# Hospital service robot with screen

**Who it is for**
- Ward staff lose hours fetching meals, medicines and tools and writing down patient data.
- We are a start-up. Five robots a year go to partner hospitals, the first as soon as possible. Staff comments will change later ones.

**What it is**
- A wheeled service robot of roughly human shape: head, arms, a touch screen on the chest and a tray.
- It finds its way on a ward map, speaks, and reads temperature without contact.

**Work**
- Tray: 2 kg payload. It survives someone leaning on its front edge with 200 N.
- Head turns at least 80° to each side and nods at least 15° up and down.
- Travels at 0.5 m/s or more, up 1:12 ramps and over bevelled 19 mm thresholds.
- Five hours per charge at 60 W average, from 24 V, to suit the wards' chargers.

**Size and mass**
- Passes the 762 mm gap beside a bed and turns round within 1.5 m.
- At most 1.1 m long and 1.8 m high.
- At most 55 kg, so that two people can lift it into a van.

**Safety**
- Stops within 150 mm on a level floor.
- Stops for obstacles, contact and stairs without relying on software.
- Does not fall when pushed at 1.5 m height, from any side, with 15% of its weight.
- Staff can push it away by hand when it is switched off.

**Environment**
- Indoors, on hard floors; wiped daily with disinfectant. Spills stay on the tray.

**Cost**
- At most €12,000 per robot for parts and outside work.
- At most €3,000 for all tooling.

The designer's answer:

**A footprint between the bed gap and the push test**

The push test sets the base. A push of 15% of the weight at 1.5 m equals the whole weight on a lever of 0.15 × 1500 = 225 mm, whatever the robot weighs. So the floor contacts must lie well over 225 mm from the centre of mass.

Two driven wheels steer by their speed difference. With them at the rear and castors in front, the robot would turn about its tail. An axle 292 mm behind the middle of a body 996 mm long sweeps a circle of 2 × (292 + 498) = 1580 mm, and the brief allows 1500. With the axle in the middle the circle is about 1.0 m. I therefore put the driven wheels in the middle, 512 mm apart, and two castors at each end, 292 mm from the axle.

The castors trail by 30 mm, so they touch down at least 262 mm out. With the centre of mass 400 mm up, leaning 3° onto one pair costs about 21 mm of that, and a centre of mass 6 mm off the axle costs 6 more. That leaves 235 mm against 225. The far-out castors also keep the bumper off ramps: its nose is 236 mm ahead of their contact, where a 1:12 ramp has risen 20 mm, and the bumper clears the floor by 25.

Six wheels on a rigid frame don't work. With two castors on a 19 mm threshold, the middle wheels would hang about 10 mm in the air. Both gearmotors therefore sit on one swing frame, hinged 217.5 mm ahead of the axle and low down. It lets the wheels drop 14 mm and rise 21. Each spring has 3 mm wire and gives 3.7 N/mm; fitted 42 mm short of its free length, it pushes with 154 N. Over the levers, 308 × 122.5 / 217.5 = 173 N reach the wheels. With the swing frame's own weight I expect about 225 N.

I budget 43 kg, but the parts as drawn come nearer to 50, so I reckon with 50. A 1:12 ramp then pulls back with 41 N, and rolling adds perhaps 10. On 200 mm wheels that is 2.6 N·m each, against 6 N·m rated. At a friction of 0.5 the tyres hold 112 N. The bought 60 W gearmotors turn at 57 rpm, which is 0.6 m/s, and include an encoder and a power-off brake.

The frame is welded from 25 mm square steel tube with a 3 mm aluminium floor plate on top. For five a year, sawn tube and laser-cut plate need no tooling beyond simple jigs.

**Stopping without the computer**

At 0.6 m/s, 50 kg have 9 J. Braking on the way forward takes some load off the wheels, which leaves about 103 N to take that up in 87 mm. Forty milliseconds of delay add 24, so the robot stands after about 110 mm.

Each end has four ultrasonic probes, four downward floor sensors and a foam bumper, each with its own contact. The contacts of one end lie in series with a guard relay. That relay cuts the contactor and both brakes, and no program lies between. The guard is bridged only while both motors are set to drive away from that end, so the robot can back off. The stop button is never bridged.

The inner probes switch 200 mm off the bumper. What they miss meets foam that gives 50 mm and takes 14 J at 400 N or less. A bumper on the plastic skirt would push that force into a 3 mm wall. I hang it on two 30 × 6 mm aluminium rails instead, carried by posts and struts from the frame.

**Power**

Two 12 V, 18 Ah lead batteries in series hold 432 Wh at the twenty-hour rate; five hours at 60 W take 300. A lithium pack would be lighter, but it costs more, and 11 kg low down helps the robot stand. They lie on their sides on the floor plate. The charge socket and brake release are fed ahead of the isolator, so both work with the robot switched off.

**A tray someone will lean on**

Moving arms would have to hold the 200 N about 0.29 m ahead of the shoulder, nearly 60 N·m, with brakes and joints to match. Nothing in the brief needs them to move. The arms are fixed: bent steel tubes inside printed shells, with the hands screwed to the ledge.

A 4 mm steel bracket, 110 mm wide, carries most of the load. It bolts to the mast and rests on the waist's front wall. A hand on the ledge's front edge presses about 160 mm beyond that wall. At the wall, 32 N·m on 293 mm³ gives 110 MPa. At the lower bolt slot I get at most about 140, and S235 yields at 235.

The mast is 40 × 40 × 2 mm steel tube. A push of 74 N at 1.5 m puts 97 N·m into its foot: 26 MPa, and 3 to 4 mm of sway. So it is sized by stiffness.

**A head with its cables inside**

A servo directly under the neck would block the cables. I set it 45 mm to the side and drive a hollow shaft through 26 and 34 teeth. The 12 mm bore takes three leads. Turning the head 90° each way uses 235° of the servo's 270.

A head of about 1 kg, brought to 90°/s in a tenth of a second, needs under 0.1 N·m; the drive is rated for 1.0. For the nod, 0.6 kg sits 46 mm above the axis. At 20° that is also about 0.1 N·m, against 0.9. Two 6804 bearings carry the neck, and a second servo of the same type tilts the head.

**Shells for five robots a year**

Injection moulds would eat the tooling budget many times over. The waist, chest, arms, head and ledge are printed in nylon powder, filled and painted, so staff comments can change the next robot. The skirt is too big for that to make sense: it would be many panels to bond and fill. I vacuum-form it from ABS in two halves. Front and rear have the same shape before their windows are cut, so one tool makes both; flanks with 3° of draft let them leave it. The cone between skirt and waist is spun aluminium.

**Building and opening it**

The frame, mast and swing frame are welded and coated first. Castors, drives, sensors, batteries and the electronics shelf follow, and the robot is wired and tested with its wheels raised. Each end must stop a run toward that end. With equal plugs, a later repair could swap the front and rear sensors, so the front plugs have a pin pitch of 2 mm and the rear ones 2.5, and neither fit the other's sockets. Then come skirt, cone, waist, neck unit, chest, ledge, arms, screen and head.

The skirt carries no wiring. Either half unscrews, swings out at the hem and drops from under the cone. Battery and motor leads stay in the base; those for the upper body climb beside the mast. Hatches in skirt and chest open on the boards and the back of the screen.

**What the brief gets**

- Gap of 762 mm: met, 676 over the bumpers. Turning in 1.5 m: met, about 1.0 m. Length: met, 996 mm of 1100. Height: met, 1606 mm of 1800, or about 1620 with the head tilted.
- Mass: 43 kg budgeted, but the parts as drawn come nearer to 50. Against 55 that leaves under a tenth on an estimate, so it isn't shown: all parts, with cables and paint, are to be added up before release, and the first robot is to be weighed.
- Speed: met, 0.6 m/s against 0.5. Ramp: met on torque and clearance. Bevelled threshold: to be tested. Square steps are a weak spot, above all in reverse.
- Payload of 2 kg: met, its 20 N are a tenth of what the bracket holds at the edge. Leaning with 200 N: met for the bracket in the middle of the edge; the corners, the printed ledge with its rim and the waist wall are to be load-tested.
- Head: met, 90° and 20° each way against 80° and 15°.
- Five hours from 24 V: not shown. Emptied in five hours, lead gives about 85% of its rating, some 370 Wh, and ageing to 80% leaves about 290 against 300. The computer also shuts down at 23 V, before the batteries are empty. The 60 W is to be measured and the battery size worked out from it before release. Whether the wards' chargers suit lead batteries and this socket is to be asked of the hospitals.
- Stopping: met at a friction of 0.5, in about 110 mm, or 125 with the wheels at full droop, where they press with 195 N. To be tested on wet floors: below a friction of about 0.34, or 0.39 at full droop, it needs more than 150 mm, and the wheel springs must be stronger.
- Stopping without software: met by the relay circuit for stairs and for what the low probes or the bumper meet. Missed for overhanging tabletops and beds: only a range sensor under the ledge looks for them, and it reports to the software. Both guard loops need distance switches with their own contacts that watch the space above the bumper; their number and aim are to be worked out.
- Push test: not shown fore and aft, where hardly 10 mm of lever are left on an estimated centre of mass, and 2 kg on the tray move that about 8 mm forward. Missed sideways: the wheels and castors alone fall slightly short, and the robot leans until the bumper rail, 25 mm off the floor, catches it. To be tested. It is no support for a patient. Wheels and castors must hold the push without the rail, which takes a wider, longer base and stronger wheel springs; 86 mm of width and 104 of length are free, and the sizes are to be worked out. The model below has neither this base, nor the switches that watch the space above the bumper, nor a hand release for the brakes, and all three must be in it before it is released.
- Pushing by hand: met with the release button held down, while the batteries hold charge. Missed with flat batteries: the brakes stay on. They need a spring-return hand release that works without current and can be reached from outside; how one handle lifts both brakes on the moving swing frame is to be worked out.
- Map, speech, screen and thermometer: fitted; accuracy to be tested.
- Spills: met up to about 280 ml, a full cup. Without a rim the ledge's well would hold about 90 ml above its mat on a level floor (156 × 148 × 4 mm), and only about 15 ml on a 1:12 ramp. A stop tilts the liquid more, by about 1 in 4: the two 6 N·m brakes pull with 120 N, a quarter of the robot's weight. A printed rim, 26 mm high, therefore makes the well 30 mm deep above the mat: 30 × (4 × 30) / 2 × 156 mm³ is about 280 ml. The rim runs on to the chest, and the thumbs end beside it. Splashing in a stop, and paint against disinfectant: to be tested.
- Cost: not costed. Parts and outside work must be priced against €12,000, and the skirt tool, the cone's spinning mandrel and the jigs against €3,000, before release. Printed shells, one skirt tool, lead batteries, standard servos and sawn or laser-cut steel serve it.

One compromise remains: the ledge ends 191 mm behind the bumper's nose, so a patient has to reach over the base.

design.py (build123d, millimetres) builds the pieces and their assembly, and ends with product, the parts list, where each made piece names the folder of its shop programs. Its other words: bodies: what moves as one, the first standing still; joins: how the copies of a body hold; joints: a tree, each at 0 in the pose drawn; stops: copies that meet at the end of a range; couples: gears, screws, belts and cables; rolls: how it runs on the floor; springs: their two ends; cables: drawn only; order: each copy with the way it comes from, and how far; show: about six seconds of the product at work; along: threaded on before the wire is fixed; carries: the load of its use; yearly: how many are made in a year; spec: the ratings, loads, sizes and flows of such a product; drives: what moves each axis; tools: tool points with their payload. Part 1 of 4:

FILE: design.py
"""Hospital service robot: two driven wheels under a bell skirt, a chest screen, fixed arms that hold a ledge, and a head that pans and tilts."""

import functools
import math

from build123d import *


# ---------------------------------------------------------------- skin
WALL = 3  # of all shells
HEM_Z, SKIRT_TOP_Z = 57, 667
LAP_Z, LAP_LEAN = 644, 24  # under the hip cone the skirt turns in and runs parallel to it
LAP_R, HEM_R = 197, 320
HEM_STRETCH = 110  # toward the hem the round front and back draw apart, so far each way, with a flat flank between them
FLANK_DRAFT = 3  # the flanks widen toward the seam, so that a half leaves its tool
SLANT = 1.05  # a level cut through the leaning wall, over its thickness
SKIRT_GAP = 1.2  # between the halves at each side
HIP_T, HIP_HOLE_D, HIP_CORNER_R = 1.5, 130, 6
HIP_ARC = [(125, 758.5), (168, 706), (202.5, 639)]  # inside of the hip cone: radius, height
HIP_SEAL, HIP_SEAL_AT = (4.5, 12), 15  # foam in the 3 mm gap of the lap, so far up from the rim
WAIST_Z, CHEST_Z = 760, 1002
RIM_Z, RIM_TILT, RIM_W = 1350, 13.5, 5  # the collar rises toward the back
DECK_Z, DECK_TILT = 1335, 8
# Torso sections: height, forward tilt, the front, side and back corner (x, y, radius), crown radius of the flanks. Depths
TORSO = [
    (WAIST_Z, 0, (7, -12, 110), (14, 0, 110), (7, 12, 110), 125),
    (825, 0, (24, -34, 93), (39, 0, 93), (18, 23, 98), 190),
    (910, 0, (56, -64, 62), (68, 3, 71), (38, 35, 85), 480),
    (CHEST_Z, 0, (86, -93, 38), (95, 10, 56), (60, 44, 77), 1000),
    (1100, 0, (105, -106, 26), (117, 22, 47), (78, 48, 73), 1400),
    (1215, 0, (113, -110, 22), (140, 32, 42), (96, 50, 70), 1400),
    (RIM_Z, RIM_TILT, (121, -114, 22), (170, 41, 40), (122, 57, 66), 1400),
]
DECK = (DECK_Z, DECK_TILT, (108, -102, 20), (118, 20, 34), (76, 38, 54), 1400)
CHEST_SPLIT_Y = -45
SEAM_RIB_W, SEAM_RIB_H = 8, 12
# Upper arm sections: centre, outward tilt, half width, half depth. Depths
UPPER_ARM = [
    (152, -89, 967, 0, 16, 18), (153, -90, 972, 0, 29, 32), (154, -91, 984, 0, 39, 44), (156, -93, 1006, 0, 46, 51), (160, -91, 1040, 0, 49, 54),
    (170, -80, 1082, 4, 51, 55), (183, -62, 1135, 8, 52, 57), (196, -41, 1190, 13, 52, 59), (206, -23, 1240, 18, 52, 61), (211, -13, 1273, 22, 50, 60),
    (214, -9, 1294, 24, 47, 57), (216, -8, 1306, 24, 43, 53), (217, -7, 1313, 24, 36, 46), (218, -7, 1316, 24, 26, 36),
]
# Forearm sections: centre, half width, half height. Lengths
FOREARM = [
    (157, -112, 1025, 30, 34), (157, -135, 1025, 36, 41), (154, -165, 1023, 40, 45), (146, -200, 1020, 40, 44), (133, -235, 1016, 38, 40),
    (119, -262, 1011, 37, 35), (109, -280, 1009, 35, 30), (104, -292, 1009, 29, 23), (102, -299, 1009, 19, 15), (102, -302, 1009, 9, 7),
]
ARM_FULLNESS, FOREARM_FULLNESS = 3.2, 2.3
ARM_GAP, ELBOW_GAP, PALM_GAP = 2.5, 1, 2.5  # room for the errors of the bent arm tubes
BAND = [(123, 1054), (156, 1076), (182, 1089), (195, 1076), (187, 1058), (156, 1050)]  # the dark band in the crook of the elbow: x, z
BAND_T = 1.5
LEDGE_Z, LEDGE_H, LEDGE_TIP_Y, LEDGE_CORNER, LEDGE_ROOT = 1009, 18, -307, (98, -295), (108, -120)
WELL, WELL_Y, WELL_R, WELL_DEPTH, MAT_T = (156, 148), -217, 12, 6, 2  # a sunk silicone mat keeps the load on the ledge
WELL_RIM_H = 26  # above the ledge, so that a spilt cup stays in the well even in a stop
HEAD_W, HEAD_H, HEAD_Z, HEAD_EDGE_R, HEAD_TOP_R = 152, 200, 1406, 4, 10
HEAD_D, HEAD_SPLIT_Y = 140, -20
BROW_Z, BROW_LEAN = 1544, 10
EYE_D, EYE_X, EYE_Z, EYE_BORE = 24, 32, 1530, 18
BRIDGE_H, BRIDGE_DEPTH = 22, 1.5  # the sunk field between the eyes
MOUTH_D, MOUTH_Z = 9, 1469
NECK_D, NECK_GAP = 64, 4  # the gap takes up the errors of the shells under the dome
DOME = [(80, 1318), (75, 1346), (58, 1366), (30, 1377)]  # radius, height
MIC_Z, MIC_SLOT = 1336, (9, 15)
SPEAKER_AT, GRILLE_D = (102, -96), 30
SCREEN_W, SCREEN_H, SCREEN_Z, SCREEN_Y, PANEL_W, PANEL_H = 250, 160, 1171, -141, 226, 141
BEZEL_T, SCREEN_T, SCREEN_BOX, VESA = 10, 35, (226, 136), 75  # VESA 75 with M4
GASKET_T, GASKET_GAP = 3, 2
SCREEN_POST_DZ, SCREEN_POST_D, SCREEN_BRACKET = 78, 12, (20, 3)  # the chest itself carries the screen
SEAT_Y, SCREEN_BACK_Y = SCREEN_Y + BEZEL_T + GASKET_GAP, SCREEN_Y + SCREEN_T

# ---------------------------------------------------------------- chassis
TUBE, TUBE_WALL, TUBE_R, FRAME_Z = 25, 1.5, 2, 155
FRAME_TOP = FRAME_Z + TUBE
SLEEVE_D, FOOT_SLEEVE_D, CASTOR_SLEEVE_D = 10, 12, 14  # welded into the tubes and dressed flush, so that the bolts don't crush them
SLEEVE_WALL, SLEEVE_PLAY, WELD_CHAMFER = 1.5, 0.1, 1
FLOOR_T, FLOOR_R, FLOOR_STRETCH, WHEEL_NOTCH, WHEEL_NOTCH_X = 3, 283, 87, 200, 233
AIR_WINDOWS = [((150, 145), (130, -128)), ((120, 120), (135, 45))]  # size, middle
FLOOR_Z = FRAME_TOP + FLOOR_T
CROSS_Y, CROSS_L, CROSS_BOLT_X, OUTRIGGER_END_Y = 220, 460, 90, 310
FLOOR_CABLE_Y, GROMMET_D = 170, 32
# Four rigid castors, as far out as their sweep allows, keep the robot upright. They touch down 262 or more from the axle: a pair stays down to 63 N m, which is 140 N of braking,
# and the robot stands on them to 112 N m, more than a push of 15% of its weight at a height of 1.5 m.
CASTOR_X, CASTOR_Y, CASTOR_H, CASTOR_D, CASTOR_W, CASTOR_TRAIL, CASTOR_STEM = 135, 292, 125, 100, 28, 30, 75
POST_D, POST_BORE, POST_L = 24, 10.5, FRAME_Z - CASTOR_H
# Both drive wheels ride on one long, low swing frame, so that thrust and braking change their load little. Its weight and two springs hold them to the floor with 225 N, 195 N at full droop.
# At a crawl and a friction of 0.7 the robot climbs a square step of 18 forward and 12 in reverse, and a bevelled 19 mm sill both ways.
SWING_T, SWING_TUBE_Y, SWING_TUBE_Z, PIVOT_Z, PIVOT_R, SIDE_PLAY = 5, -130, 50, 40, 15, 0.5
PIVOT_Y, NOSE_GAP = PIVOT_R - CROSS_Y - TUBE / 2, 2
ARM_WINDOW, ARM_WINDOW_AT, ARM_WINDOW_SLOPE = (68, 26), (-70, 71), 21
PIVOT_BUSH, BUSH_FLANGE, BUSH_FIT = (10.04, 12, 9), (18, 1), 0.04  # bore, outside, length
PIVOT_SHOULDER, PIVOT_THREAD, PIVOT_HEAD, PIVOT_HOLE_D = (10, 10), (8, 13), (16, 7), 8.1  # ISO 7379 shoulder screw
PIVOT_NUT = (13, 6.8)  # ISO 4032: across flats, height
SPRING_X, SPRING_Y, SPRING_Z, SPRING_PLATE_W, SPRING_PLATE_END, SEAT_HOLE_D = 75, -95, 54, 40, 20, 14
SPRING_D, SPRING_WIRE, SPRING_COILS, SPRING_FREE = 29, 3, 11, 138  # 3.7 N/mm, 154 N as fitted
SPRING_FITTED = FRAME_Z - SWING_T - SPRING_Z
BUMP_GAP, DROOP_GAP = 13, 8.5  # the wheels rise 21, for a 19 mm sill under them, and drop 14: that sill under two castors takes 10.5, the foot of a 1:12 ramp 12
BUFFER_D, STOP_WASHER = 20, (24, 8.4, 2)
AXLE_Z, AXLE_D, WHEEL_X, WHEEL_D, WHEEL_W, WHEEL_HUB_W, WHEEL_RIM_D = 100, 15, 256, 200, 35, 40, 174
KEY, KEY_DEPTH, KEY_L, COLLAR_D, AXLE_WASHER = 5, 3, 32, 20, (22, 6.6, 2)  # DIN 6885 key
GEARBOX_FACE_X = CROSS_L / 2 - SIDE_PLAY - BUSH_FLANGE[1] - SWING_T
GEARBOX_PILOT, GEARBOX_PCD, GEARBOX_SEAT_R = (32, 3), 45, 33
MOTOR_STACK = {"gearhead": (56, 0, 62), "motor": (52, 62, 150), "brake": (48, 150, 178), "encoder": (40, 178, 194)}  # diameter, from, to
NECK_BEARING, IDLER_BEARING = (20, 23.8, 32, 7), (4, 6.9, 13, 5)  # 6804, 624: bore, inner ring, outside, width
SEAT_PLAY, IDLER_FIT = 0.02, 0.01  # the neck's outer rings slide into H7 seats; the idler's seat is so much tighter, N7
BATTERY, TERMINAL_AT, TERMINAL = (77, 181, 167), (26, 74), (12, 12, 8)
BATTERY_X, BATTERY_Y = 146, 75  # they lie on their sides, terminals inward, and so far aft that the robot's weight is over the axle
TRAY_T, TRAY_L, TRAY_SIDE, TRAY_SIDE_L, STRAP_W, STRAP_R, STRAP_BOLTS, PAD_T, PAD_GAP = 1.5, 240, 20, 100, 20, 2.25, 215, 6, 4
BATTERY_Z = FLOOR_Z + TRAY_T
LINK_FUSE_AT = (0, 255)
SKIRT_BOLT_Z, SKIRT_BOLT_ANGLES, BRACKET_W, BRACKET_T, BRACKET_BOLT_R = 140, (15, 80, 100, 165), 16, 4, (250, 265)
# Two rails under the hem close to a hoop. Four posts and four struts, welded to the frame, carry it: it bears a knock of 1000 N round either end, and catches the robot if it tips.
RAIL_R, RAIL_Z, RAIL, RAIL_GAP, COUNTERSINK_D = 317, 40, (6, 30), 0.1, 11.2  # the gap is in degrees
RAIL_POST, RAIL_POST_L = 20, 150
STRUT_T, STRUT_LAP, STRUT_ROOT, STRUT_TIP, STRUT_LAND = 3, 40, 22, 18, 5
RAIL_FOOT, RAIL_FOOT_ANGLE, RAIL_SCREW_ANGLE = (5, 25), 9.5, 3.3
BUMPER_NOSE, BUMPER_FLANK, BUMPER_EDGE_R, BUMPER_GAP, BUMPER_LEAD_D = 65, 15, 7, 4, 8
SENSOR_ANGLES, POD_R, POD, POD_Z, POD_TOP_R, POD_SCREW = (42, 70, 110, 138), 297, (26, 30), 103, 286, (277, 11)  # four pods in front and four behind
SONAR_D, SONAR_L, SONAR_Z, SONAR_WINDOW_D = 22, 20, 118, 25  # the inner ones are set to switch 200 off the bumper, the outer ones 60
FLOOR_SENSOR, FLOOR_SENSOR_AT, FLOOR_SENSOR_TILT, FLOOR_SENSOR_SEAT = (12, 10), (282, 166), 52, 3  # on any course they see a drop 280 before a wheel or castor reaches it
FLOOR_WINDOW_D, FLOOR_WINDOW_Z = 18, 149
LIDAR_Y, LIDAR_D, LIDAR_H, LIDAR_BEAM, LIDAR_BOLTS, LIDAR_SLOT = -315, 76, 41, 32, (48, 28), (240, 22)
SHEET_T = 2
SERVICE_Y, SERVICE_Z, SERVICE_X, SERVICE_WINDOW, PANEL_HOLE_D = 334, 225, 30, (124, 54), 22.3  # holes for 22 mm controls
SERVICE_W, SERVICE_BOLT = 144, (60, 310)
HATCH_Z, HATCH_SIZE, HATCH_OPENING, HATCH_BOLTS = 462, (270, 280), (230, 226), (100, 127)
HATCH_VENTS, HATCH_VENT, HATCH_VENT_PITCH, HATCH_GAP, HATCH_PAD_D = 6, (110, 8), 20, 0.03, 16
# Both skirt halves are screwed to a strip behind each seam, which stands on the rail and is held out by two stays from the mast.
STRIP_W, STRIP_T, STRIP_TOP_Z, STRIP_GAP, STAY_W = 38, 3, 560, 0.02, 20
SEAM_HOLE_D, SEAM_SCREW_Y, SEAM_SCREW_Z = 6, 12, (110, 240, 365, 550)  # the stays meet the upper two

# ---------------------------------------------------------------- mast and what it carries
MAST, MAST_WALL, MAST_R, MAST_Y, MAST_L = 40, 2, 3, 20, 1060
MAST_FRONT, MAST_BACK = MAST_Y - MAST / 2, MAST_Y + MAST / 2
FOOT, FOOT_T, FOOT_BOLTS, GUSSET, GUSSET_T = 110, 6, 80, (30, 70), 4
MAST_Z = FLOOR_Z + FOOT_T
WAIST_PLATE_D, WAIST_PLATE_T, WAIST_PCD, WAIST_FLOOR_T, WAIST_CABLE_HOLE = 200, 4, 170, 5, (46, 0)
WAIST_SCALLOP = (100, 245)  # diameter, and that of the circle on which the four lie
WAIST_PLATE_Z = WAIST_Z - HIP_T - WAIST_PLATE_T
SADDLE, SADDLE_T, SADDLE_Z = (24, 24), 2, 940  # wire saddles on both sides of the mast
LIP_H, CHEST_BOLT_Z, CHEST_BOLT_GRIP = 8, 1022, 5
SHELF_W, SHELF_H, SHELF_Z, SHELF_BOLT_V, SHELF_FLANGE, STANDOFF_H, BOARD_T = 320, 270, 485, 120, 20, 10, 1.6
# On the shelf, seen from behind: middle, size, hole spacing
COMPUTER = ((90, 80), (85, 56), (58, 49))
SOUND_CARD = ((12, 80), (50, 30), (43, 23))
CONTROLLER = ((-85, 80), (130, 76), (122, 68))
DISTRIBUTOR = ((78, -30), (150, 76), (142, 68))
DRIVER = ((-85, -25), (85, 62), (78, 55))
DISTRIBUTOR_SOCKETS = {"battery": (-48, -28), "standby": (44, -28), "drive": (-54, 27), "control": (-31, 27), "screen": (-10, 27), "computer": (11, 27), "charge": (32, 27), "release": (53, 27)}
XT60_PLUS, XT30_PLUS = 3.6, 2.5  # from the middle of the socket to pin 2, its plus; pin 1, at the chamfered end, is minus
COIL_PLUG_PITCH, STOP_PLUG_PITCH = 3.5, 5  # the plugs of the contactor's coil and of the stop button fit no other socket of the controller
CONTROLLER_SOCKETS = {
    "supply": (50, -30), "coil": (39, -30), "driver": (24, -30), "right": (4, -30), "left": (-17, -30), "release": (-34, -30), "inhibit": (54, -14), "usb": (31, 4),
    "thermometer": (47, 30), "tilt": (32, 30), "pan": (19, 30), "servo supply": (6, 30), "stop": (-6, 30), "front edge": (-17, 30), "rear edge": (-28, 30),
    "range": (-43, 30), "front sensors": (-53, 18), "rear sensors": (-53, 8),
}
CONTACTOR_AT, DISCONNECT_AT, MAIN_FUSE_AT, EARS = (-75, -104), (5, -90), (85, -105), 62
CONTACTOR, CONTACTOR_STUDS = (46, 58, 50), (26, 14)  # three poles and the coil, one above the other
CONVERTER_AT = {12: (87, -30), 5: (90, 80), 6: (-85, 80)}
FAN, FAN_T, FAN_BOLTS, GUARD_T = 60, 15, 50, 1.2
SHELF_CABLE_HOLES = [(48, 30), (-48, 24)]
LEDGE_BRACKET_T, LEDGE_BRACKET_W, LEDGE_BOLT_Z = 4, 110, (1030, 1065)
LEDGE_SCREWS = [(x, y) for x in (-42, 42) for y in (-160, -265)]
HAND_SCREW, HAND_HOLE_D, HAND_WASHER = (92, -258), 9, (16, 4.5, 3)  # the hand may lie 2.5 off its place
RANGE_SENSOR, RANGE_SENSOR_Y, RANGE_SCREW_X, RANGE_EAR_T = (24, 20, 12), -180, 17, 2.5
SLOT = (10.6, 6.6)  # for M6: the ledge can be set 2 each way
BAR, BAR_DEPTH, BAR_L, BAR_Z, BAR_BOLT_X, BAR_SOCKET, ARM_CLAMP_X = 20, 25, 270, 1228, 10, (16, 112), (62, 98)  # the tubes slide and turn in their sockets until they are clamped
BAR_Y = MAST_FRONT - BAR / 2
ARM_TUBE_D, ARM_TUBE_WALL, ARM_TUBE_R = 15.875, 1.5, 40  # 5/8 inch
ARM_PATH = [(28, BAR_Y, BAR_Z), (214, BAR_Y, BAR_Z), (154, -88, 1022), (154, -225, 1022)]
ARM_SCREWS_AT, ARM_BOSS_D = (75, 165), 13  # down the tube from the shoulder
BACK_HATCH_Z, BACK_HATCH, BACK_OPENING, BACK_BOLTS, BACK_SEAT_Y, BACK_FACE_Y, STOP_Z = 1186, (188, 188), (160, 148), (120, 168), 116, 120.5, 1220
RELEASE_X = -55  # held down, this button lifts the brakes, so that the robot can be pushed

# ---------------------------------------------------------------- neck and head mechanism
SERVO, SERVO_OFFSET, SERVO_EAR_Z, SERVO_EAR_T, SERVO_HOLES = (40, 20, 38), 10, 27, 2.5, (49.5, 10)  # standard servo
HORN_D, HORN_T, HORN_Z, HORN_PCD, HORN_PILOT = 21, 3, 45, 14, (21.05, 2)
MODULE, GEAR_TEETH, PINION_TEETH, GEAR_W, BACKLASH = 1.5, 34, 26, 8, 0.15  # the head's 180 degrees take 235 of the servo's 270
PINION_X = MODULE * (GEAR_TEETH + PINION_TEETH) / 2
GEAR_Z, GEAR_HUB, GEAR_NOSE = 1286, (40, 10), (23.5, 2)
NECK_PLATE_Z = GEAR_Z + GEAR_W + GEAR_HUB[1] + GEAR_NOSE[1]
NECK_BOLT_Z, NECK_T = SCREEN_Z, 5
HOUSING_H, HOUSING_D, HOUSING_PILOT_D, HOUSING_FLANGE, HOUSING_BORE, HOUSING_PCD = 56, 40, 38, (60, 6), 28, 50
PAN_RANGE, TILT_RANGE, PAN_STOP_ANGLE = 90, 20, 106
SHAFT_D, SHAFT_BORE, SHAFT_COLLAR, SHAFT_TOP_Z, SHAFT_FLAT = 20, 12, (23, 4), 1402, 1
FINGER_Z = GEAR_Z + GEAR_W + GEAR_HUB[1] / 2
NECK_Z = NECK_PLATE_Z + HOUSING_H + SHAFT_COLLAR[1]
NECK_TOP_Z, NECK_SCREW_Z, TILT_Z = 1428, 1390, 1460
CRADLE_W, CRADLE_D, CRADLE_T, CRADLE_SCREWS, CRADLE_PILOT = 48, 32, 3, (26, 20), (19, 5)
YOKE_T, YOKE_H, YOKE_Y, YOKE_SCREWS = 3, 28, -43, (56, 14)
HORN_X = CRADLE_W / 2 + HORN_Z - SERVO_EAR_Z
IDLER_X = -HORN_X + 1
HEAD_SCREWS = [(x, z) for x in (-62, 62) for z in (1422, 1588)]
CAMERA_Y, CAMERA_SCREW_X, THERMOMETER_Y, THERMOMETER_SCREW_X = -52, 12, -57, 12
DOME_SCREWS, DECK_HOLE_D = (108, 56), 90
PRINT_PLAY = 0.4  # on the diameter, where something goes into a printed hole

LOW = (Align.CENTER, Align.CENTER, Align.MIN)
HIGH = (Align.CENTER, Align.CENTER, Align.MAX)
UP, DOWN, FRONT, BACK, LEFT, RIGHT = (0, 0, 1), (0, 0, -1), (0, -1, 0), (0, 1, 0), (1, 0, 0), (-1, 0, 0)  # the robot's own left and right
CUT = Mode.SUBTRACT


# ================================================================ drawing aids
def at(point, way=UP, x=None):
    """The place whose z axis points along way."""
    return Location(Plane(origin=point, x_dir=x, z_dir=way))


def grid(size, middle=(0, 0)):
    return [(middle[0] + i * size[0] / 2, middle[1] + j * size[1] / 2) for i in (-1, 1) for j in (-1, 1)]


def ring(diameter, angles, middle=(0, 0)):
    return [(middle[0] + diameter / 2 * math.cos(math.radians(a)), middle[1] + diameter / 2 * math.sin(math.radians(a))) for a in angles]


def level(points, z):
    return [(x, y, z) for x, y in points]


def bore(places, d, depth):
    """Holes that go into the piece, against each place's z axis."""
    with Locations(*places):
        Cylinder(d / 2, depth, align=HIGH, mode=CUT)


def boss(places, d, height, mode=Mode.ADD):
    with Locations(*places):
        Cylinder(d / 2, height, align=HIGH, mode=mode)


def holes(points, d):
    with Locations(*points):
        Circle(d / 2, mode=CUT)


def slotted(depth):
    """A slot's cutter: along x, below z = 0."""
    with BuildPart() as cutter:
        with BuildSketch():
            SlotOverall(*SLOT)
        extrude(amount=-depth)
    return cutter.part


def turned(profile):
    """A body of revolution about z from (radius, z) corners."""
    with BuildPart() as part:
        with BuildSketch(Plane.XZ):
            Polygon(*profile, align=None)
        revolve(axis=Axis.Z)
    return part.part


def sleeve(outside, inside, length, edge=0.0):
    with BuildPart() as part:
        Cylinder(outside / 2, length, align=LOW)
        Cylinder(inside / 2, length, align=LOW, mode=CUT)
        if edge:
            chamfer(part.edges().filter_by(GeomType.CIRCLE), edge)
    return part.part


def folded(plane, middle, t, radius=None):
    """The section of a bent sheet along the corners of its middle line; the inside radius is one thickness unless given."""
    points, radius = [Vector(p) for p in middle], radius or t
    ways = [(b - a).normalized() for a, b in zip(points, points[1:])]
    pairs = list(zip(ways[:1] + ways, ways + ways[-1:]))
    mitres = [Vector(-(u + v).Y, (u + v).X) * (t / 2 / (1 + u.dot(v))) for u, v in pairs]
    with BuildSketch(plane) as section:
        corners = [p + m for p, m in zip(points, mitres)] + [p - m for p, m in zip(points, mitres)][::-1]
        add(Face(Wire.make_polygon(corners)))
        for p, m, (u, v) in list(zip(points, mitres, pairs))[1:-1]:
            inward = m * math.copysign(1, u.cross(v).Z)
            fillet(section.vertices().sort_by_distance(p + inward)[0], radius)
            fillet(section.vertices().sort_by_distance(p - inward)[0], radius + t)
    return section.sketch


def prism(plane, size, corner, length, middle=(0, 0)):
    with BuildPart() as part:
        with BuildSketch(plane), Locations(middle):
            RectangleRounded(*size, corner)
        extrude(amount=length)
    return part.part


def facing(y):
    """The upright plane at y, with x and z as its axes, that faces forward."""
    return Plane.XZ.offset(-y)


def sloped(z, tilt):
    return Plane(Location((0, 0, z), (tilt, 0, 0)))


def outline(section, inset=0.0, drop=0.0):
    """A section of the torso: six round corners joined by crowned flanks."""
    z, tilt, *corners, crown = section
    circles = [(Vector(x, y), r - inset) for x, y, r in corners] + [(Vector(-x, y), r - inset) for x, y, r in corners[::-1]]
    big, flanks, edges = crown - inset, [], []
    for (a, ra), (b, rb) in zip(circles, circles[1:] + circles[:1]):
        span, way = (b - a).length, (b - a).normalized()
        along = ((big - ra) ** 2 - (big - rb) ** 2 + span**2) / (2 * span)
        centre = a + way * along + Vector(-way.Y, way.X) * math.sqrt((big - ra) ** 2 - along**2)
        flanks.append((centre, (a - centre).normalized(), (b - centre).normalized()))
    arc = lambda c, r, u, v: Edge.make_three_point_arc(c + u * r, c + (u + v).normalized() * r, c + v * r)
    for k, (centre, u, v) in enumerate(flanks):
        edges += [arc(*circles[k], flanks[k - 1][2], u), arc(centre, big, u, v)]
    return sloped(z - drop, tilt) * Wire(edges)


def oval(plane, a, b, fullness, start):
    """A section of a limb; fullness 2 is an ellipse, 4 nearly square."""
    turns = [math.radians(start + 15 * k) for k in range(24)]
    reach = [(abs(math.cos(t)) ** fullness + abs(math.sin(t)) ** fullness) ** (-1 / fullness) for t in turns]
    points = [(a * r * math.cos(t), b * r * math.sin(t), 0) for t, r in zip(turns, reach)]
    return plane * Wire([Edge.make_spline(points, periodic=True, parameters=list(range(25)))])


@functools.cache
def torso(inset=0.0):
    return Solid.make_loft([outline(section, inset) for section in TORSO])


@functools.cache
def upper_arm(inset=0.0):
    ends = {0: inset, 1: inset * 0.7, 2: inset * 0.3, len(UPPER_ARM) - 3: -inset * 0.4, len(UPPER_ARM) - 2: -inset * 0.85, len(UPPER_ARM) - 1: -inset}
    planes = [Plane(Location(row[:3], (0, row[3], 0))).offset(ends.get(k, 0)) for k, row in enumerate(UPPER_ARM)]
    return Solid.make_loft([oval(plane, a - inset, b - inset, ARM_FULLNESS, 180) for plane, (*_, a, b) in zip(planes, UPPER_ARM)])


@functools.cache
def forearm(inset=0.0):
    rows = FOREARM[:-2] if inset else FOREARM
    return Solid.make_loft([oval(Plane((x, y, z), LEFT, FRONT), a - inset, b - inset, FOREARM_FULLNESS, 180) for x, y, z, a, b in rows])


def skirt_section(z):
    """The radius of the skirt's round front and back at this height, and how far their centres lie from the middle."""
    if z > LAP_Z:
        return LAP_R - (z - LAP_Z) * math.tan(math.radians(LAP_LEAN)), 0
    down = (LAP_Z - z) / (LAP_Z - HEM_Z)
    return LAP_R + (HEM_R - LAP_R) * down, HEM_STRETCH * down


def bearing(angle, stretch):
    """The middle of the round front (negative angles) or back, turned to this bearing."""
    return Pos(0, math.copysign(stretch, angle) if angle % 180 else 0) * Rot(0, 0, angle)


def on_skirt(angle, z, inset=0.0):
    """The place on the skirt at this bearing and height: z points out of the wall, x round it."""
    r, stretch = skirt_section(z)
    lean = math.atan2(HEM_R - LAP_R + HEM_STRETCH * abs(math.sin(math.radians(angle))), LAP_Z - HEM_Z)
    return bearing(angle, stretch) * at((r, 0, z), (math.cos(lean), 0, math.sin(lean)), BACK) * Pos(0, 0, -inset * SLANT * math.cos(lean))


def flank_x(y, r, stretch):
    draft = math.radians(FLANK_DRAFT)
    return r / math.cos(draft) + (stretch - y) * math.tan(draft)


def on_flank(side, y, z, inset=0.0):
    """The place on the left (side is 1) or right flank, square to the seam."""
    low, x, high = (flank_x(abs(y), *skirt_section(height)) for height in (HEM_Z, z, LAP_Z))
    return at((side * x, y, z), (side * (LAP_Z - HEM_Z), 0, low - high), (0, side, 0)) * Pos(0, 0, -inset)


def half_round(way, z, r, stretch, past):
    """A level section of the skirt's front (way is -1) or back, closed so far past the seam."""
    (x, y), end = ring(2 * r, [FLANK_DRAFT], (0, stretch))[0], flank_x(-past, r, stretch)
    corner = lambda x, y: Vector(x, way * y, z)
    return Wire([
        Edge.make_line(corner(end, -past), corner(x, y)), Edge.make_three_point_arc(corner(x, y), corner(0, stretch + r), corner(-x, y)),
        Edge.make_line(corner(-x, y), corner(-end, -past)), Edge.make_line(corner(-end, -past), corner(end, -past)),
    ])


@functools.cache
def bell(way, inset=0.0, beyond=12):
    """All that a half of the skirt encloses, a little longer than it at hem, top and seam."""
    sections = {z: skirt_section(z) for z in (HEM_Z - beyond, LAP_Z, SKIRT_TOP_Z + beyond)}
    return Solid.make_loft([half_round(way, z, r - inset * SLANT, stretch, beyond + inset) for z, (r, stretch) in sections.items()], ruled=True)


# ================================================================ hole patterns and places
WHEEL_SIDES = [Location(), Rot(0, 0, 180)]
FLOOR_BOLTS = grid((2 * CROSS_BOLT_X, 2 * CROSS_Y))
SERVICE_BOLTS = [(side * SERVICE_BOLT[0], SERVICE_BOLT[1]) for side in (1, -1)]
LIDAR_SCREWS = grid(LIDAR_BOLTS, (0, LIDAR_Y))
MAST_BOLTS = grid((FOOT_BOLTS, FOOT_BOLTS), (0, MAST_Y))
BATTERY_BOLTS = grid((2 * BATTERY_X, STRAP_BOLTS), (0, BATTERY_Y))
LINK_FUSE_EARS = ring(EARS, (0, 180), LINK_FUSE_AT)
FLOOR_CABLE_HOLES = [(0, way * FLOOR_CABLE_Y) for way in (-1, 1)]
CASTORS = [(side * CASTOR_X, way * CASTOR_Y) for way in (-1, 1) for side in (1, -1)]
SPRINGS = [(side * SPRING_X, SPRING_Y) for side in (1, -1)]
GEARBOX_SCREWS = ring(GEARBOX_PCD, (45, 135, 225, 315))
POD_ANGLES = [way * a for way in (-1, 1) for a in SENSOR_ANGLES]
PODS = [bearing(a, FLOOR_STRETCH) for a in POD_ANGLES]
POD_SCREWS = [Pos(POD_SCREW[0], side * POD_SCREW[1], FRAME_TOP) for side in (1, -1)]
BRACKET_ANGLES = [way * a for way in (-1, 1) for a in SKIRT_BOLT_ANGLES]
BRACKETS = {a: bearing(a, skirt_section(SKIRT_BOLT_Z)[1]) for a in BRACKET_ANGLES}
BRACKET_BOLTS = [tuple((place * Pos(r, 0)).position)[:2] for r in BRACKET_BOLT_R for place in BRACKETS.values()]
FLANK_ANGLES, END_ANGLES = ([way * a for way in (-1, 1) for a in angles] for angles in (SKIRT_BOLT_ANGLES[::3], SKIRT_BOLT_ANGLES[1:3]))
SEAM_SCREWS = [(side, way * SEAM_SCREW_Y, z) for side in (1, -1) for way in (-1, 1) for z in SEAM_SCREW_Z]
STRIP_NUTS = [(side, y, z) for side, y, z in SEAM_SCREWS if y < 0 or z in SEAM_SCREW_Z[:2]]
STAY_NUTS = [(side, SEAM_SCREW_Y, z) for z in SEAM_SCREW_Z[2:] for side in (1, -1)]
CROSS_FACE_Y, MAST_RAIL_FACE_X, RAIL_FOOT_R = CROSS_Y + TUBE / 2, (FOOT_BOLTS + TUBE) / 2, RAIL_R - RAIL_FOOT[0]
RAIL_POSTS = [(side * (CROSS_L - RAIL_POST) / 2, way * (CROSS_FACE_Y + RAIL_POST / 2)) for way in (-1, 1) for side in (1, -1)]
STUB_ANGLE = math.degrees(math.asin((CROSS_FACE_Y + RAIL_POST / 2 - HEM_STRETCH) / RAIL_FOOT_R))
STRUT_ANGLE = math.degrees(math.acos((MAST_RAIL_FACE_X + STRUT_T / 2) / RAIL_FOOT_R))
FOOT_ANGLES = [way * a for way in (-1, 1) for a in (STUB_ANGLE, STRUT_ANGLE, 180 - STRUT_ANGLE, 180 - STUB_ANGLE)]
RAIL_SCREW_ANGLES = [a + side * RAIL_SCREW_ANGLE for a in FOOT_ANGLES for side in (-1, 1)]
WAIST_BOLTS = ring(WAIST_PCD, (45, 135, 225, 315))
WAIST_CABLE_HOLES = [(side * WAIST_CABLE_HOLE[0], WAIST_CABLE_HOLE[1]) for side in (1, -1)]
HORN_SCREWS = ring(HORN_PCD, (0, 90, 180, 270))
SERVO_SCREWS = grid(SERVO_HOLES, (-SERVO_OFFSET, 0))
HOUSING_SCREWS = ring(HOUSING_PCD, (-90, -90 + PAN_STOP_ANGLE, -90 - PAN_STOP_ANGLE))
COMPUTER_SCREWS = grid(COMPUTER[2], (COMPUTER[0][0] - 10, COMPUTER[0][1])) + grid(SOUND_CARD[2], SOUND_CARD[0])
BOARD_SCREWS = [p for middle, _, spacing in (CONTROLLER, DISTRIBUTOR, DRIVER) for p in grid(spacing, middle)]
REAR_EARS = [p for middle in (CONTACTOR_AT, DISCONNECT_AT, MAIN_FUSE_AT) for p in ring(EARS, (0, 180), middle)]
FRONT_EARS = [p for middle in CONVERTER_AT.values() for p in ring(EARS, (0, 180), middle)]
FAN_SCREWS = grid((FAN_BOLTS, FAN_BOLTS), DRIVER[0])
MAST_HOLES_Y = [(0, SHELF_Z - SHELF_BOLT_V), (0, SHELF_Z + SHELF_BOLT_V), *[(0, z) for z in LEDGE_BOLT_Z], (0, NECK_BOLT_Z), (-BAR_BOLT_X, BAR_Z), (BAR_BOLT_X, BAR_Z)]
SCREEN_POSTS = [at((x, SCREEN_BACK_Y, z), BACK) for x, z in grid((VESA, 2 * SCREEN_POST_DZ), (0, SCREEN_Z))]
RANGE_SCREWS = [(side * RANGE_SCREW_X, RANGE_SENSOR_Y) for side in (1, -1)]
LEDGE_BRACKET_Z = LEDGE_Z - LEDGE_H - LEDGE_BRACKET_T
SHELF = at((0, MAST_BACK, SHELF_Z), BACK, RIGHT)
DECK_PLANE = sloped(DECK_Z, DECK_TILT)
PAN_SERVO = at((PINION_X, 0, GEAR_Z - HORN_Z), UP, BACK)
TILT_SERVO = at((HORN_X - HORN_Z, 0, TILT_Z), LEFT, DOWN)
CHEST_BOLTS = [at((50, 121, CHEST_BOLT_Z), BACK, LEFT), at((-50, 121, CHEST_BOLT_Z), BACK, LEFT), at((151, 12, CHEST_BOLT_Z), LEFT, BACK), at((-151, 12, CHEST_BOLT_Z), RIGHT, BACK)]
BACK_SCREWS = [at((x, BACK_FACE_Y, z), BACK) for x, z in grid(BACK_BOLTS, (0, BACK_HATCH_Z))]
HATCH_SCREWS = [on_skirt(math.degrees(math.acos(x / skirt_section(z)[0])), z) for x, z in grid([2 * v for v in HATCH_BOLTS], (0, HATCH_Z))]
SPEAKERS = [DECK_PLANE.location * Pos(side * SPEAKER_AT[0], SPEAKER_AT[1]) for side in (1, -1)]
DOME_BOSSES = [DECK_PLANE.location * Pos(x, y) for x, y in grid(DOME_SCREWS)]
ARM_WAY = (Vector(ARM_PATH[2]) - Vector(ARM_PATH[1])).normalized()
ARM_BACK = Vector(LEFT).cross(ARM_WAY).normalized()  # square to the plane in which the upper arm parts
ARM_SCREWS = [Vector(ARM_PATH[1]) + ARM_WAY * s for s in ARM_SCREWS_AT]
FACE_Y = -HEAD_D / 2


# ================================================================ frame
def sleeve_holes(places, sleeve_d, side):
    """Through both walls of a square tube, each with its weld chamfer; the places lie on the tube's axis."""
    r = (sleeve_d + SLEEVE_PLAY) / 2
    with Locations(*places):
        Cylinder(r, side, mode=CUT)
        with Locations(at((0, 0, side / 2)), at((0, 0, -side / 2), DOWN)):
            Cone(r, r + WELD_CHAMFER, WELD_CHAMFER, align=HIGH, mode=CUT)


def frame_tube(length, sleeves=(), sleeve_d=SLEEVE_D, side=TUBE):
    """A square tube along x about its middle, drilled through along z for its sleeves."""
    with BuildPart() as tube:
        with BuildSketch(Plane.YZ):
            RectangleRounded(side, side, TUBE_R)
            RectangleRounded(side - 2 * TUBE_WALL, side - 2 * TUBE_WALL, TUBE_R - TUBE_WALL, mode=CUT)
        extrude(amount=length / 2, both=True)
        if sleeves:
            sleeve_holes([(x, 0, 0) for x in sleeves], sleeve_d, side)
    return tube.part


def make_cross_tube():
    return frame_tube(CROSS_L, (-CROSS_BOLT_X, CROSS_BOLT_X))


def make_mast_rail():
    return frame_tube(2 * CROSS_Y - TUBE, (MAST_Y - FOOT_BOLTS / 2, MAST_Y + FOOT_BOLTS / 2), FOOT_SLEEVE_D)


OUTRIGGER_L = OUTRIGGER_END_Y - CROSS_Y - TUBE / 2
OUTRIGGER_Y = OUTRIGGER_END_Y - OUTRIGGER_L / 2


def make_outrigger():
    return frame_tube(OUTRIGGER_L, [CASTOR_Y - OUTRIGGER_Y], CASTOR_SLEEVE_D)


def make_frame_sleeve():
    return sleeve(SLEEVE_D, SLEEVE_D - 2 * SLEEVE_WALL, TUBE)


def make_foot_sleeve():
    return sleeve(FOOT_SLEEVE_D, FOOT_SLEEVE_D - 2 * SLEEVE_WALL, TUBE)


def make_castor_sleeve():
    return sleeve(CASTOR_SLEEVE_D, CASTOR_SLEEVE_D - 2 * SLEEVE_WALL, TUBE)


def make_pivot_lug():
    """It caps the front cross tube and reaches down to the pivot; x and y are the robot's y and z."""
    with BuildPart() as lug:
        with BuildSketch() as side:
            with Locations((PIVOT_Y, FRAME_TOP)):
                Rectangle(2 * PIVOT_R, FRAME_TOP - PIVOT_Z + PIVOT_R, align=(Align.CENTER, Align.MAX))
            fillet(side.vertices().group_by(Axis.Y)[0], 10)
            holes([(PIVOT_Y, PIVOT_Z)], PIVOT_HOLE_D)
        extrude(amount=SWING_T)
    return lug.part


def spring_plate(reach, hole_d):
    """The origin is on the spring's axis, and the welded end so far along -y."""
    with BuildPart() as plate:
        with BuildSketch() as plan:
            with Locations((0, SPRING_PLATE_END)):
                Rectangle(SPRING_PLATE_W, SPRING_PLATE_END + reach, align=(Align.CENTER, Align.MAX))
            fillet(plan.vertices().group_by(Axis.Y)[-1], 12)
            Circle(hole_d / 2, mode=CUT)
        extrude(amount=SWING_T)
    return plate.part


def make_spring_plate():
    return spring_plate(SPRING_X - MAST_RAIL_FACE_X + TUBE - 5, 8)  # M8


def make_rail_post():
    return frame_tube(RAIL_POST_L, side=RAIL_POST)


STUB_L = math.sqrt(RAIL_FOOT_R**2 - (RAIL_POST / 2 / math.cos(math.radians(STUB_ANGLE))) ** 2) * math.cos(math.radians(STUB_ANGLE)) - CROSS_L / 2


def make_rail_stub():
    """From a post at x = 0 to the mitre on which its foot lies."""
    with BuildPart() as stub:
        with Locations((STUB_L, 0)):
            add(frame_tube(2 * STUB_L, side=RAIL_POST))
        split(bisect_by=Plane((STUB_L, 0, 0), UP, Vector(LEFT).rotate(Axis.Z, STUB_ANGLE)), keep=Keep.BOTTOM)
    return stub.part


def make_rail_strut():
    """It lies on the side of a mast rail and passes under the cross tube, which fills its notch; x and y are the robot's y and z."""
    heel, tip = CROSS_Y - STRUT_LAP, HEM_STRETCH + math.sqrt(RAIL_FOOT_R**2 - (MAST_RAIL_FACE_X + STRUT_T) ** 2)
    top, low = FRAME_TOP - STRUT_LAND, RAIL_Z - STRUT_TIP / 2
    with BuildPart() as strut:
        with BuildSketch():
            Polygon(
                (heel, top), (heel, FRAME_Z), (CROSS_Y, FRAME_Z - STRUT_ROOT), (tip - STRUT_TIP, low), (tip, low), (tip, low + STRUT_TIP), (CROSS_FACE_Y + STRUT_ROOT / 2, top), align=None,
            )
            with Locations((CROSS_Y, FRAME_Z)):
                Rectangle(TUBE + 4 * SLEEVE_PLAY, TUBE, align=(Align.CENTER, Align.MIN), mode=CUT)
        extrude(amount=STRUT_T)
    return strut.part


RAIL_FOOT_START = Plane(Rot(0, 0, -RAIL_FOOT_ANGLE / 2) * at((RAIL_R - RAIL_FOOT[0] / 2, 0, RAIL_Z), BACK, RIGHT))
RAIL_FOOT_SEATS = [Rot(0, 0, side * RAIL_SCREW_ANGLE) * at((RAIL_R, 0, RAIL_Z), LEFT) for side in (1, -1)]


def make_rail_foot():
    """It lies across the x axis."""
    with BuildPart() as foot:
        with BuildSketch(RAIL_FOOT_START):
            Rectangle(*RAIL_FOOT)
        revolve(axis=Axis.Z, revolution_arc=RAIL_FOOT_ANGLE)
        bore(RAIL_FOOT_SEATS, 5, RAIL_FOOT[0] + 1)  # M5
    return foot.part


def make_floor_plate():
    with BuildPart() as plate:
        with BuildSketch():
            SlotCenterToCenter(2 * FLOOR_STRETCH, 2 * FLOOR_R, rotation=90)
            with Locations(*[(side * FLOOR_R, 0) for side in (1, -1)]):
                RectangleRounded(2 * (FLOOR_R - WHEEL_NOTCH_X), WHEEL_NOTCH, 6, mode=CUT)
            holes(FLOOR_BOLTS, 6.6)
            holes(MAST_BOLTS, 9)
            holes(CASTORS, 11)
            holes(BATTERY_BOLTS + SERVICE_BOLTS, CLINCH_NUT[6][0])
            holes(LINK_FUSE_EARS, CLINCH_NUT[4][0])
            holes(BRACKET_BOLTS, 5.5)
            holes(LIDAR_SCREWS + [tuple((pod * screw).position)[:2] for pod in PODS for screw in POD_SCREWS], 3.4)
            holes(FLOOR_CABLE_HOLES, GROMMET_D)
            for size, (x, y) in AIR_WINDOWS:  # they let cool air up from under the hem, and a spanner down to the spring nuts
                with Locations((x, y), (-x, y)):
                    RectangleRounded(*size, 10, mode=CUT)
        extrude(amount=FLOOR_T)
    return plate.part


# ================================================================ swing frame and wheel drives
def make_swing_tube():
    return frame_tube(2 * GEARBOX_FACE_X)


def make_motor_bracket():
    """An arm of the swing frame, from the pivot to the gearhead; x and y are the robot's y and z."""
    nose, low, r, half = PIVOT_Y - PIVOT_R + NOSE_GAP, PIVOT_Z - PIVOT_R, GEARBOX_SEAT_R, TUBE / 2 + 7
    with BuildPart() as bracket:
        with BuildSketch() as side:
            Polygon(
                (nose, low), (SWING_TUBE_Y + TUBE, SWING_TUBE_Z - half), (r, AXLE_Z - r), (r, AXLE_Z + r), (-r, AXLE_Z + r), (SWING_TUBE_Y, SWING_TUBE_Z + half), (nose, PIVOT_Z + PIVOT_R), align=None,
            )
            fillet(side.vertices(), 12)
            with Locations(ARM_WINDOW_AT):
                SlotOverall(*ARM_WINDOW, rotation=ARM_WINDOW_SLOPE, mode=CUT)
            holes([(PIVOT_Y, PIVOT_Z)], PIVOT_BUSH[1])  # H7
            holes([(0, AXLE_Z)], GEARBOX_PILOT[0] + 0.3)
            holes([(y, AXLE_Z + z) for y, z in GEARBOX_SCREWS], 5.5)
        extrude(amount=SWING_T)
    return bracket.part


def make_spring_seat():
    return spring_plate(SPRING_Y - SWING_TUBE_Y - TUBE / 2, SEAT_HOLE_D)


def make_pivot_bush():
    """Its flange lies above z = 0."""
    bore_r, r, end = PIVOT_BUSH[0] / 2, (PIVOT_BUSH[1] + BUSH_FIT) / 2, BUSH_FLANGE[1] - PIVOT_BUSH[2]
    return turned([(bore_r, end), (r - 0.4, end), (r, end + 0.8), (r, 0), (BUSH_FLANGE[0] / 2, 0), (BUSH_FLANGE[0] / 2, BUSH_FLANGE[1]), (bore_r, BUSH_FLANGE[1])])


def make_pivot_screw():
    """The end of its shoulder is at z = 0, with the thread below."""
    top = PIVOT_SHOULDER[1] + PIVOT_HEAD[1]
    with BuildPart() as screw:
        Cylinder(PIVOT_THREAD[0] / 2, PIVOT_THREAD[1], align=HIGH)
        Cylinder(PIVOT_SHOULDER[0] / 2 - 0.01, PIVOT_SHOULDER[1], align=LOW)  # f9
        boss([(0, 0, top)], *PIVOT_HEAD)
        hex_socket(top, 6.4, 4)
    return screw.part


def make_wheel_spring():
    return sleeve(SPRING_D, SPRING_D - 2 * SPRING_WIRE, SPRING_FITTED)


def make_spring_buffer():
    return sleeve(BUFFER_D, 7.8, SPRING_FITTED - BUMP_GAP)


def swing_angle(face_z, stop_z, stop_d):
    """How far the swing frame turns until this face of its spring seat meets the rim of a stop."""
    reach, rise = SPRING_Y + stop_d / 2 - PIVOT_Y, stop_z - PIVOT_Z
    return round(math.degrees(math.atan2(rise, reach) - math.asin((face_z - PIVOT_Z) / math.hypot(reach, rise))), 2)


DROOP_Z = SPRING_Z - SWING_T - DROOP_GAP
SWING_RANGE = [swing_angle(SPRING_Z - SWING_T, DROOP_Z, STOP_WASHER[0]), swing_angle(SPRING_Z, SPRING_Z + BUMP_GAP, BUFFER_D)]


@functools.cache
def key_body(length):
    return Solid.extrude(Face(Wire([
        Edge.make_line((KEY / 2 - length / 2, -KEY / 2), (length / 2 - KEY / 2, -KEY / 2)),
        Edge.make_three_point_arc((length / 2 - KEY / 2, -KEY / 2), (length / 2, 0), (length / 2 - KEY / 2, KEY / 2)),
        Edge.make_line((length / 2 - KEY / 2, KEY / 2), (KEY / 2 - length / 2, KEY / 2)),
        Edge.make_three_point_arc((KEY / 2 - length / 2, KEY / 2), (-length / 2, 0), (KEY / 2 - length / 2, -KEY / 2)),
    ])), (0, 0, KEY))


def make_wheel():
    with BuildPart() as wheel:
        Cylinder(WHEEL_RIM_D / 2, WHEEL_W)
        bore([(0, 0, WHEEL_W / 2), at((0, 0, -WHEEL_W / 2), DOWN)], WHEEL_RIM_D - 6, WHEEL_W / 2 - 2)
        Cylinder(16, WHEEL_HUB_W)
        bore(level(ring(108, range(0, 360, 60)), WHEEL_W / 2), 42, WHEEL_W)
        bore([(0, 0, WHEEL_HUB_W / 2)], AXLE_D + 0.03, WHEEL_HUB_W)
        with Locations((AXLE_D / 2, 0)):
            Box(4.6, KEY + 0.03, WHEEL_HUB_W, mode=CUT)
    return wheel.part


def make_tyre():
    with BuildPart() as tyre:
        Cylinder(WHEEL_D / 2, WHEEL_W)
        fillet(tyre.edges().filter_by(GeomType.CIRCLE), 7)
        Cylinder(WHEEL_RIM_D / 2, WHEEL_W, mode=CUT)
    return tyre.part

def make_gearbox():
    """Its face is at z = 0; the shaft leaves along z, and the motor lies below."""
    d, _, length = MOTOR_STACK["gearhead"]
    with BuildPart() as case:
        Cylinder(d / 2, length, align=HIGH)
        chamfer(case.edges().filter_by(GeomType.CIRCLE), 1)
        Cylinder(GEARBOX_PILOT[0] / 2, GEARBOX_PILOT[1], align=LOW)
        bore([(0, 0, GEARBOX_PILOT[1])], AXLE_D + 0.06, GEARBOX_PILOT[1] + 30)
        bore(level(GEARBOX_SCREWS, 0), 5, 11)
    return case.part


def motor_can(name):
    d, start, end = MOTOR_STACK[name]
    with BuildPart() as can:
        boss([(0, 0, -start)], d, end - start)
        chamfer(can.edges().filter_by(GeomType.CIRCLE), 1.5)
    return can.part


HUB_AT = WHEEL_X - WHEEL_HUB_W / 2 - GEARBOX_FACE_X
AXLE_L = HUB_AT + WHEEL_HUB_W - 0.5  # the end washer clamps the hub to the collar


def make_output_shaft():
    with BuildPart() as shaft:
        boss([(0, 0, AXLE_L)], AXLE_D, AXLE_L + 30)
        chamfer(shaft.edges().filter_by(GeomType.CIRCLE), 0.5)
        boss([(0, 0, HUB_AT)], COLLAR_D, HUB_AT - GEARBOX_PILOT[1] - 0.1)
        with Locations(at((AXLE_D / 2 - KEY_DEPTH, 0, WHEEL_X - GEARBOX_FACE_X), LEFT, UP)):
            add(key_body(KEY_L), mode=CUT)
        bore([(0, 0, AXLE_L)], 6, 16)
    return shaft.part


# ================================================================ castors
def make_castor_head():
    with BuildPart() as head:
        add(turned([(0, -15), (10, -15), (10, -13), (6, -13), (6, -7), (22, -7), (22, -4), (5, -4), (5, CASTOR_STEM), (0, CASTOR_STEM)]))
        with BuildSketch():
            RegularPolygon(9.5, 6, major_radius=False)
        extrude(amount=-4)
    return head.part


def make_castor_fork():
    axle_z, inside = CASTOR_D / 2 - CASTOR_H, CASTOR_W / 2 + 1.5
    with BuildPart() as fork:
        with BuildSketch(Plane.YZ) as leg:
            Polygon((-15, -10), (CASTOR_TRAIL - 10, axle_z - 8), (CASTOR_TRAIL + 11, axle_z - 8), (CASTOR_TRAIL + 8, axle_z + 22), (15, -10), align=None)
            fillet(leg.vertices().group_by(Axis.Y)[0], 7)
        extrude(amount=inside + 2.5, both=True)
        Box(2 * inside, 200, 200, mode=CUT)
        boss([(0, 0, -7.04)], 46, 5.92)
        bore([(0, 0, 0)], 12.06, 20)
        boss([at((inside + 4, CASTOR_TRAIL, axle_z), LEFT)], 8, 2 * inside + 8)
    return fork.part


def make_castor_wheel():
    with BuildPart() as wheel:
        Cylinder(CASTOR_D / 2, CASTOR_W)
        fillet(wheel.edges().filter_by(GeomType.CIRCLE), 6)
        bore([(0, 0, CASTOR_W / 2), at((0, 0, -CASTOR_W / 2), DOWN)], CASTOR_D - 22, 4)
        Cylinder(9, CASTOR_W + 2.9)
        Cylinder(4.03, 2 * CASTOR_W, mode=CUT)
    return wheel.part


def make_castor_post():
    return sleeve(POST_D, POST_BORE, POST_L, 0.5)


# ================================================================ batteries, lidar and service panel
def make_battery():
    with BuildPart() as battery:
        Box(*BATTERY, align=LOW)
        fillet(battery.edges().filter_by(Axis.Z), 4)
        with Locations(*[(side * TERMINAL_AT[0], TERMINAL_AT[1], BATTERY[2]) for side in (1, -1)]):
            Box(*TERMINAL, align=LOW)
    return battery.part


def make_terminal_boot():
    height = TERMINAL[2] + 8
    with BuildPart() as boot:
        add(prism(Plane.XY, (TERMINAL[0] + 4, TERMINAL[1] + 4), 2.5, height))
        Box(TERMINAL[0] - 0.2, TERMINAL[1] - 0.2, height - 2, align=LOW, mode=CUT)
        bore([(0, 0, height)], 11, 2)
    return boot.part


def make_battery_tray():
    side = BATTERY[2] / 2 + TRAY_T + TRAY_T / 2
    with BuildPart() as tray:
        extrude(folded(Plane.XZ, [(-side, TRAY_SIDE), (-side, TRAY_T / 2), (side, TRAY_T / 2), (side, TRAY_SIDE)], TRAY_T), amount=TRAY_SIDE_L / 2, both=True)
        with BuildSketch():
            quarter = [(side - 10, TRAY_SIDE_L / 2), (STRAP_W, TRAY_L / 2)]
            Polygon(*[(i * x, j * y) for i, j in ((1, 1), (-1, 1), (-1, -1), (1, -1)) for x, y in quarter[:: i * j]], align=None)
        extrude(amount=TRAY_T)
        bore([(0, way * STRAP_BOLTS / 2, TRAY_T) for way in (-1, 1)], 6.6, TRAY_T)
    return tray.part


STRAP_LEG, STRAP_TOP = BATTERY[1] / 2 + 0.5 + TRAY_T / 2, BATTERY[0] + PAD_GAP + TRAY_T / 2  # squeezes its foam pad by a third
STRAP_PATH = [(-TRAY_L / 2, TRAY_T / 2), (-STRAP_LEG, TRAY_T / 2), (-STRAP_LEG, STRAP_TOP), (STRAP_LEG, STRAP_TOP), (STRAP_LEG, TRAY_T / 2), (TRAY_L / 2, TRAY_T / 2)]


def make_battery_strap():
    with BuildPart() as strap:
        extrude(folded(Plane.YZ, STRAP_PATH, TRAY_T, STRAP_R), amount=STRAP_W / 2, both=True)
        bore([(0, way * STRAP_BOLTS / 2, TRAY_T) for way in (-1, 1)], 6.6, TRAY_T)
    return strap.part


def make_battery_pad():
    return prism(Plane.XY, (STRAP_W, 150), 3, PAD_T)


def make_lidar():
    """Its foot is at z = 0, and its scanner below."""
    r = LIDAR_D / 2
    with BuildPart() as lidar:
        add(turned([(0, 0), (r, 0), (r, -20), (r - 3, -20), (r - 3, -22), (r - 1, -22), (r - 2, 4 - LIDAR_H), (r - 6, -LIDAR_H), (0, -LIDAR_H)]))
        bore(level(grid(LIDAR_BOLTS), 0), 3, 8)
        bore([at((x, -r, -LIDAR_BEAM), FRONT) for x in (-11, 11)], 9, 6)
    return lidar.part


def make_service_panel():
    """The origin is on the floor plate, under the middle of the robot."""
    face = SERVICE_Y - SHEET_T / 2
    with BuildPart() as panel:
        extrude(folded(Plane.YZ, [(SERVICE_BOLT[1] - 12, SHEET_T / 2), (face, SHEET_T / 2), (face, SERVICE_Z - FLOOR_Z + 32)], SHEET_T), amount=SERVICE_W / 2, both=True)
        bore(level(SERVICE_BOLTS, SHEET_T), 6.6, SHEET_T)
        bore([at((x, SERVICE_Y, SERVICE_Z - FLOOR_Z), BACK) for x in (-SERVICE_X, SERVICE_X)], PANEL_HOLE_D, SHEET_T)
    return panel.part


CONTROL_BODY = [(0, -40), (10, -40), (10, -14), (11, -14), (11, 0)]  # contact block and M22 barrel behind the panel


def make_isolator():
    with BuildPart() as switch:
        add(turned(CONTROL_BODY + [(18, 0), (18, 6), (15, 10), (0, 10)]))
        add(prism(Plane.XY.offset(10), (8, 30), 3, 12))
    return switch.part


def make_charge_socket():
    with BuildPart() as socket:
        add(turned(CONTROL_BODY + [(14, 0), (14, 3), (9.5, 3), (9.5, -1), (8, -1), (8, 2), (0, 2)]))
        bore(level(ring(8, (90, 210, 330)), 2), 2.5, 10)
    return socket.part


def make_stop_button():
    with BuildPart() as button:
        add(turned(CONTROL_BODY + [(15, 0), (15, 8), (10, 8), (10, 14), (20, 14), (20, 26), (0, 26)]))
        fillet(button.edges().filter_by(GeomType.CIRCLE).sort_by(Axis.Z)[-1], 8)
    return button.part


def make_release_button():
    return turned(CONTROL_BODY + [(14.5, 0), (14.5, 9), (12, 9), (12, 7.5), (0, 7.5)])


# ================================================================ mast
def make_mast():
    with BuildPart() as mast:
        with BuildSketch():
            RectangleRounded(MAST, MAST, MAST_R)
            RectangleRounded(MAST - 2 * MAST_WALL, MAST - 2 * MAST_WALL, MAST_R - MAST_WALL, mode=CUT)
        extrude(amount=MAST_L)
        sleeve_holes([at((x, 0, z - MAST_Z), BACK) for x, z in MAST_HOLES_Y], SLEEVE_D, MAST)
    return mast.part


def make_mast_sleeve():
    return sleeve(SLEEVE_D, SLEEVE_D - 2 * SLEEVE_WALL, MAST)


def make_mast_foot():
    with BuildPart() as foot:
        with BuildSketch():
            RectangleRounded(FOOT, FOOT, 8)
            holes(grid((FOOT_BOLTS, FOOT_BOLTS)), 9)
            holes([(0, 0)], 20)
        extrude(amount=FOOT_T)
    return foot.part


def make_gusset():
    foot, height = GUSSET
    with BuildPart() as gusset:
        with BuildSketch():
            Polygon((5, 0), (foot, 0), (foot, 6), (6, height), (0, height), (0, 5), align=None)  # the cut corner clears the mast's bead
        extrude(amount=GUSSET_T)
    return gusset.part


def make_waist_plate():
    with BuildPart() as plate:
        with BuildSketch():
            Circle(WAIST_PLATE_D / 2)
            with Locations((0.2, MAST_Y + 0.2)):  # two sides of the window lie against the mast
                RectangleRounded(MAST + 0.4, MAST + 0.4, MAST_R, mode=CUT)
            holes(ring(WAIST_SCALLOP[1], range(0, 360, 90)), WAIST_SCALLOP[0])
            holes(WAIST_CABLE_HOLES, GROMMET_D)
            holes(WAIST_BOLTS, 5)  # M5
        extrude(amount=WAIST_PLATE_T)
    return plate.part


def make_grommet(sheet):
    r, h = GROMMET_D / 2, sheet
    return turned([(r - 2, -1.5), (r + 1, -1.5), (r + 1, 0), (r, 0), (r, h), (r + 2.5, h), (r + 2.5, h + 1.5), (r - 2, h + 1.5)])


def make_wire_saddle():
    """It stands on z = 0, and the cables pass along y."""
    with BuildPart() as saddle:
        add(prism(Plane.XY, (SADDLE[0] + 2 * SADDLE_T, 20), 2, SADDLE_T))
        with BuildSketch(Plane.XZ), Locations((0, SADDLE_T + SADDLE[1] / 2)):
            RectangleRounded(SADDLE[0] + SADDLE_T, SADDLE[1] + SADDLE_T, 3)
            RectangleRounded(*SADDLE, 2, mode=CUT)
        extrude(amount=3, both=True)
    return saddle.part
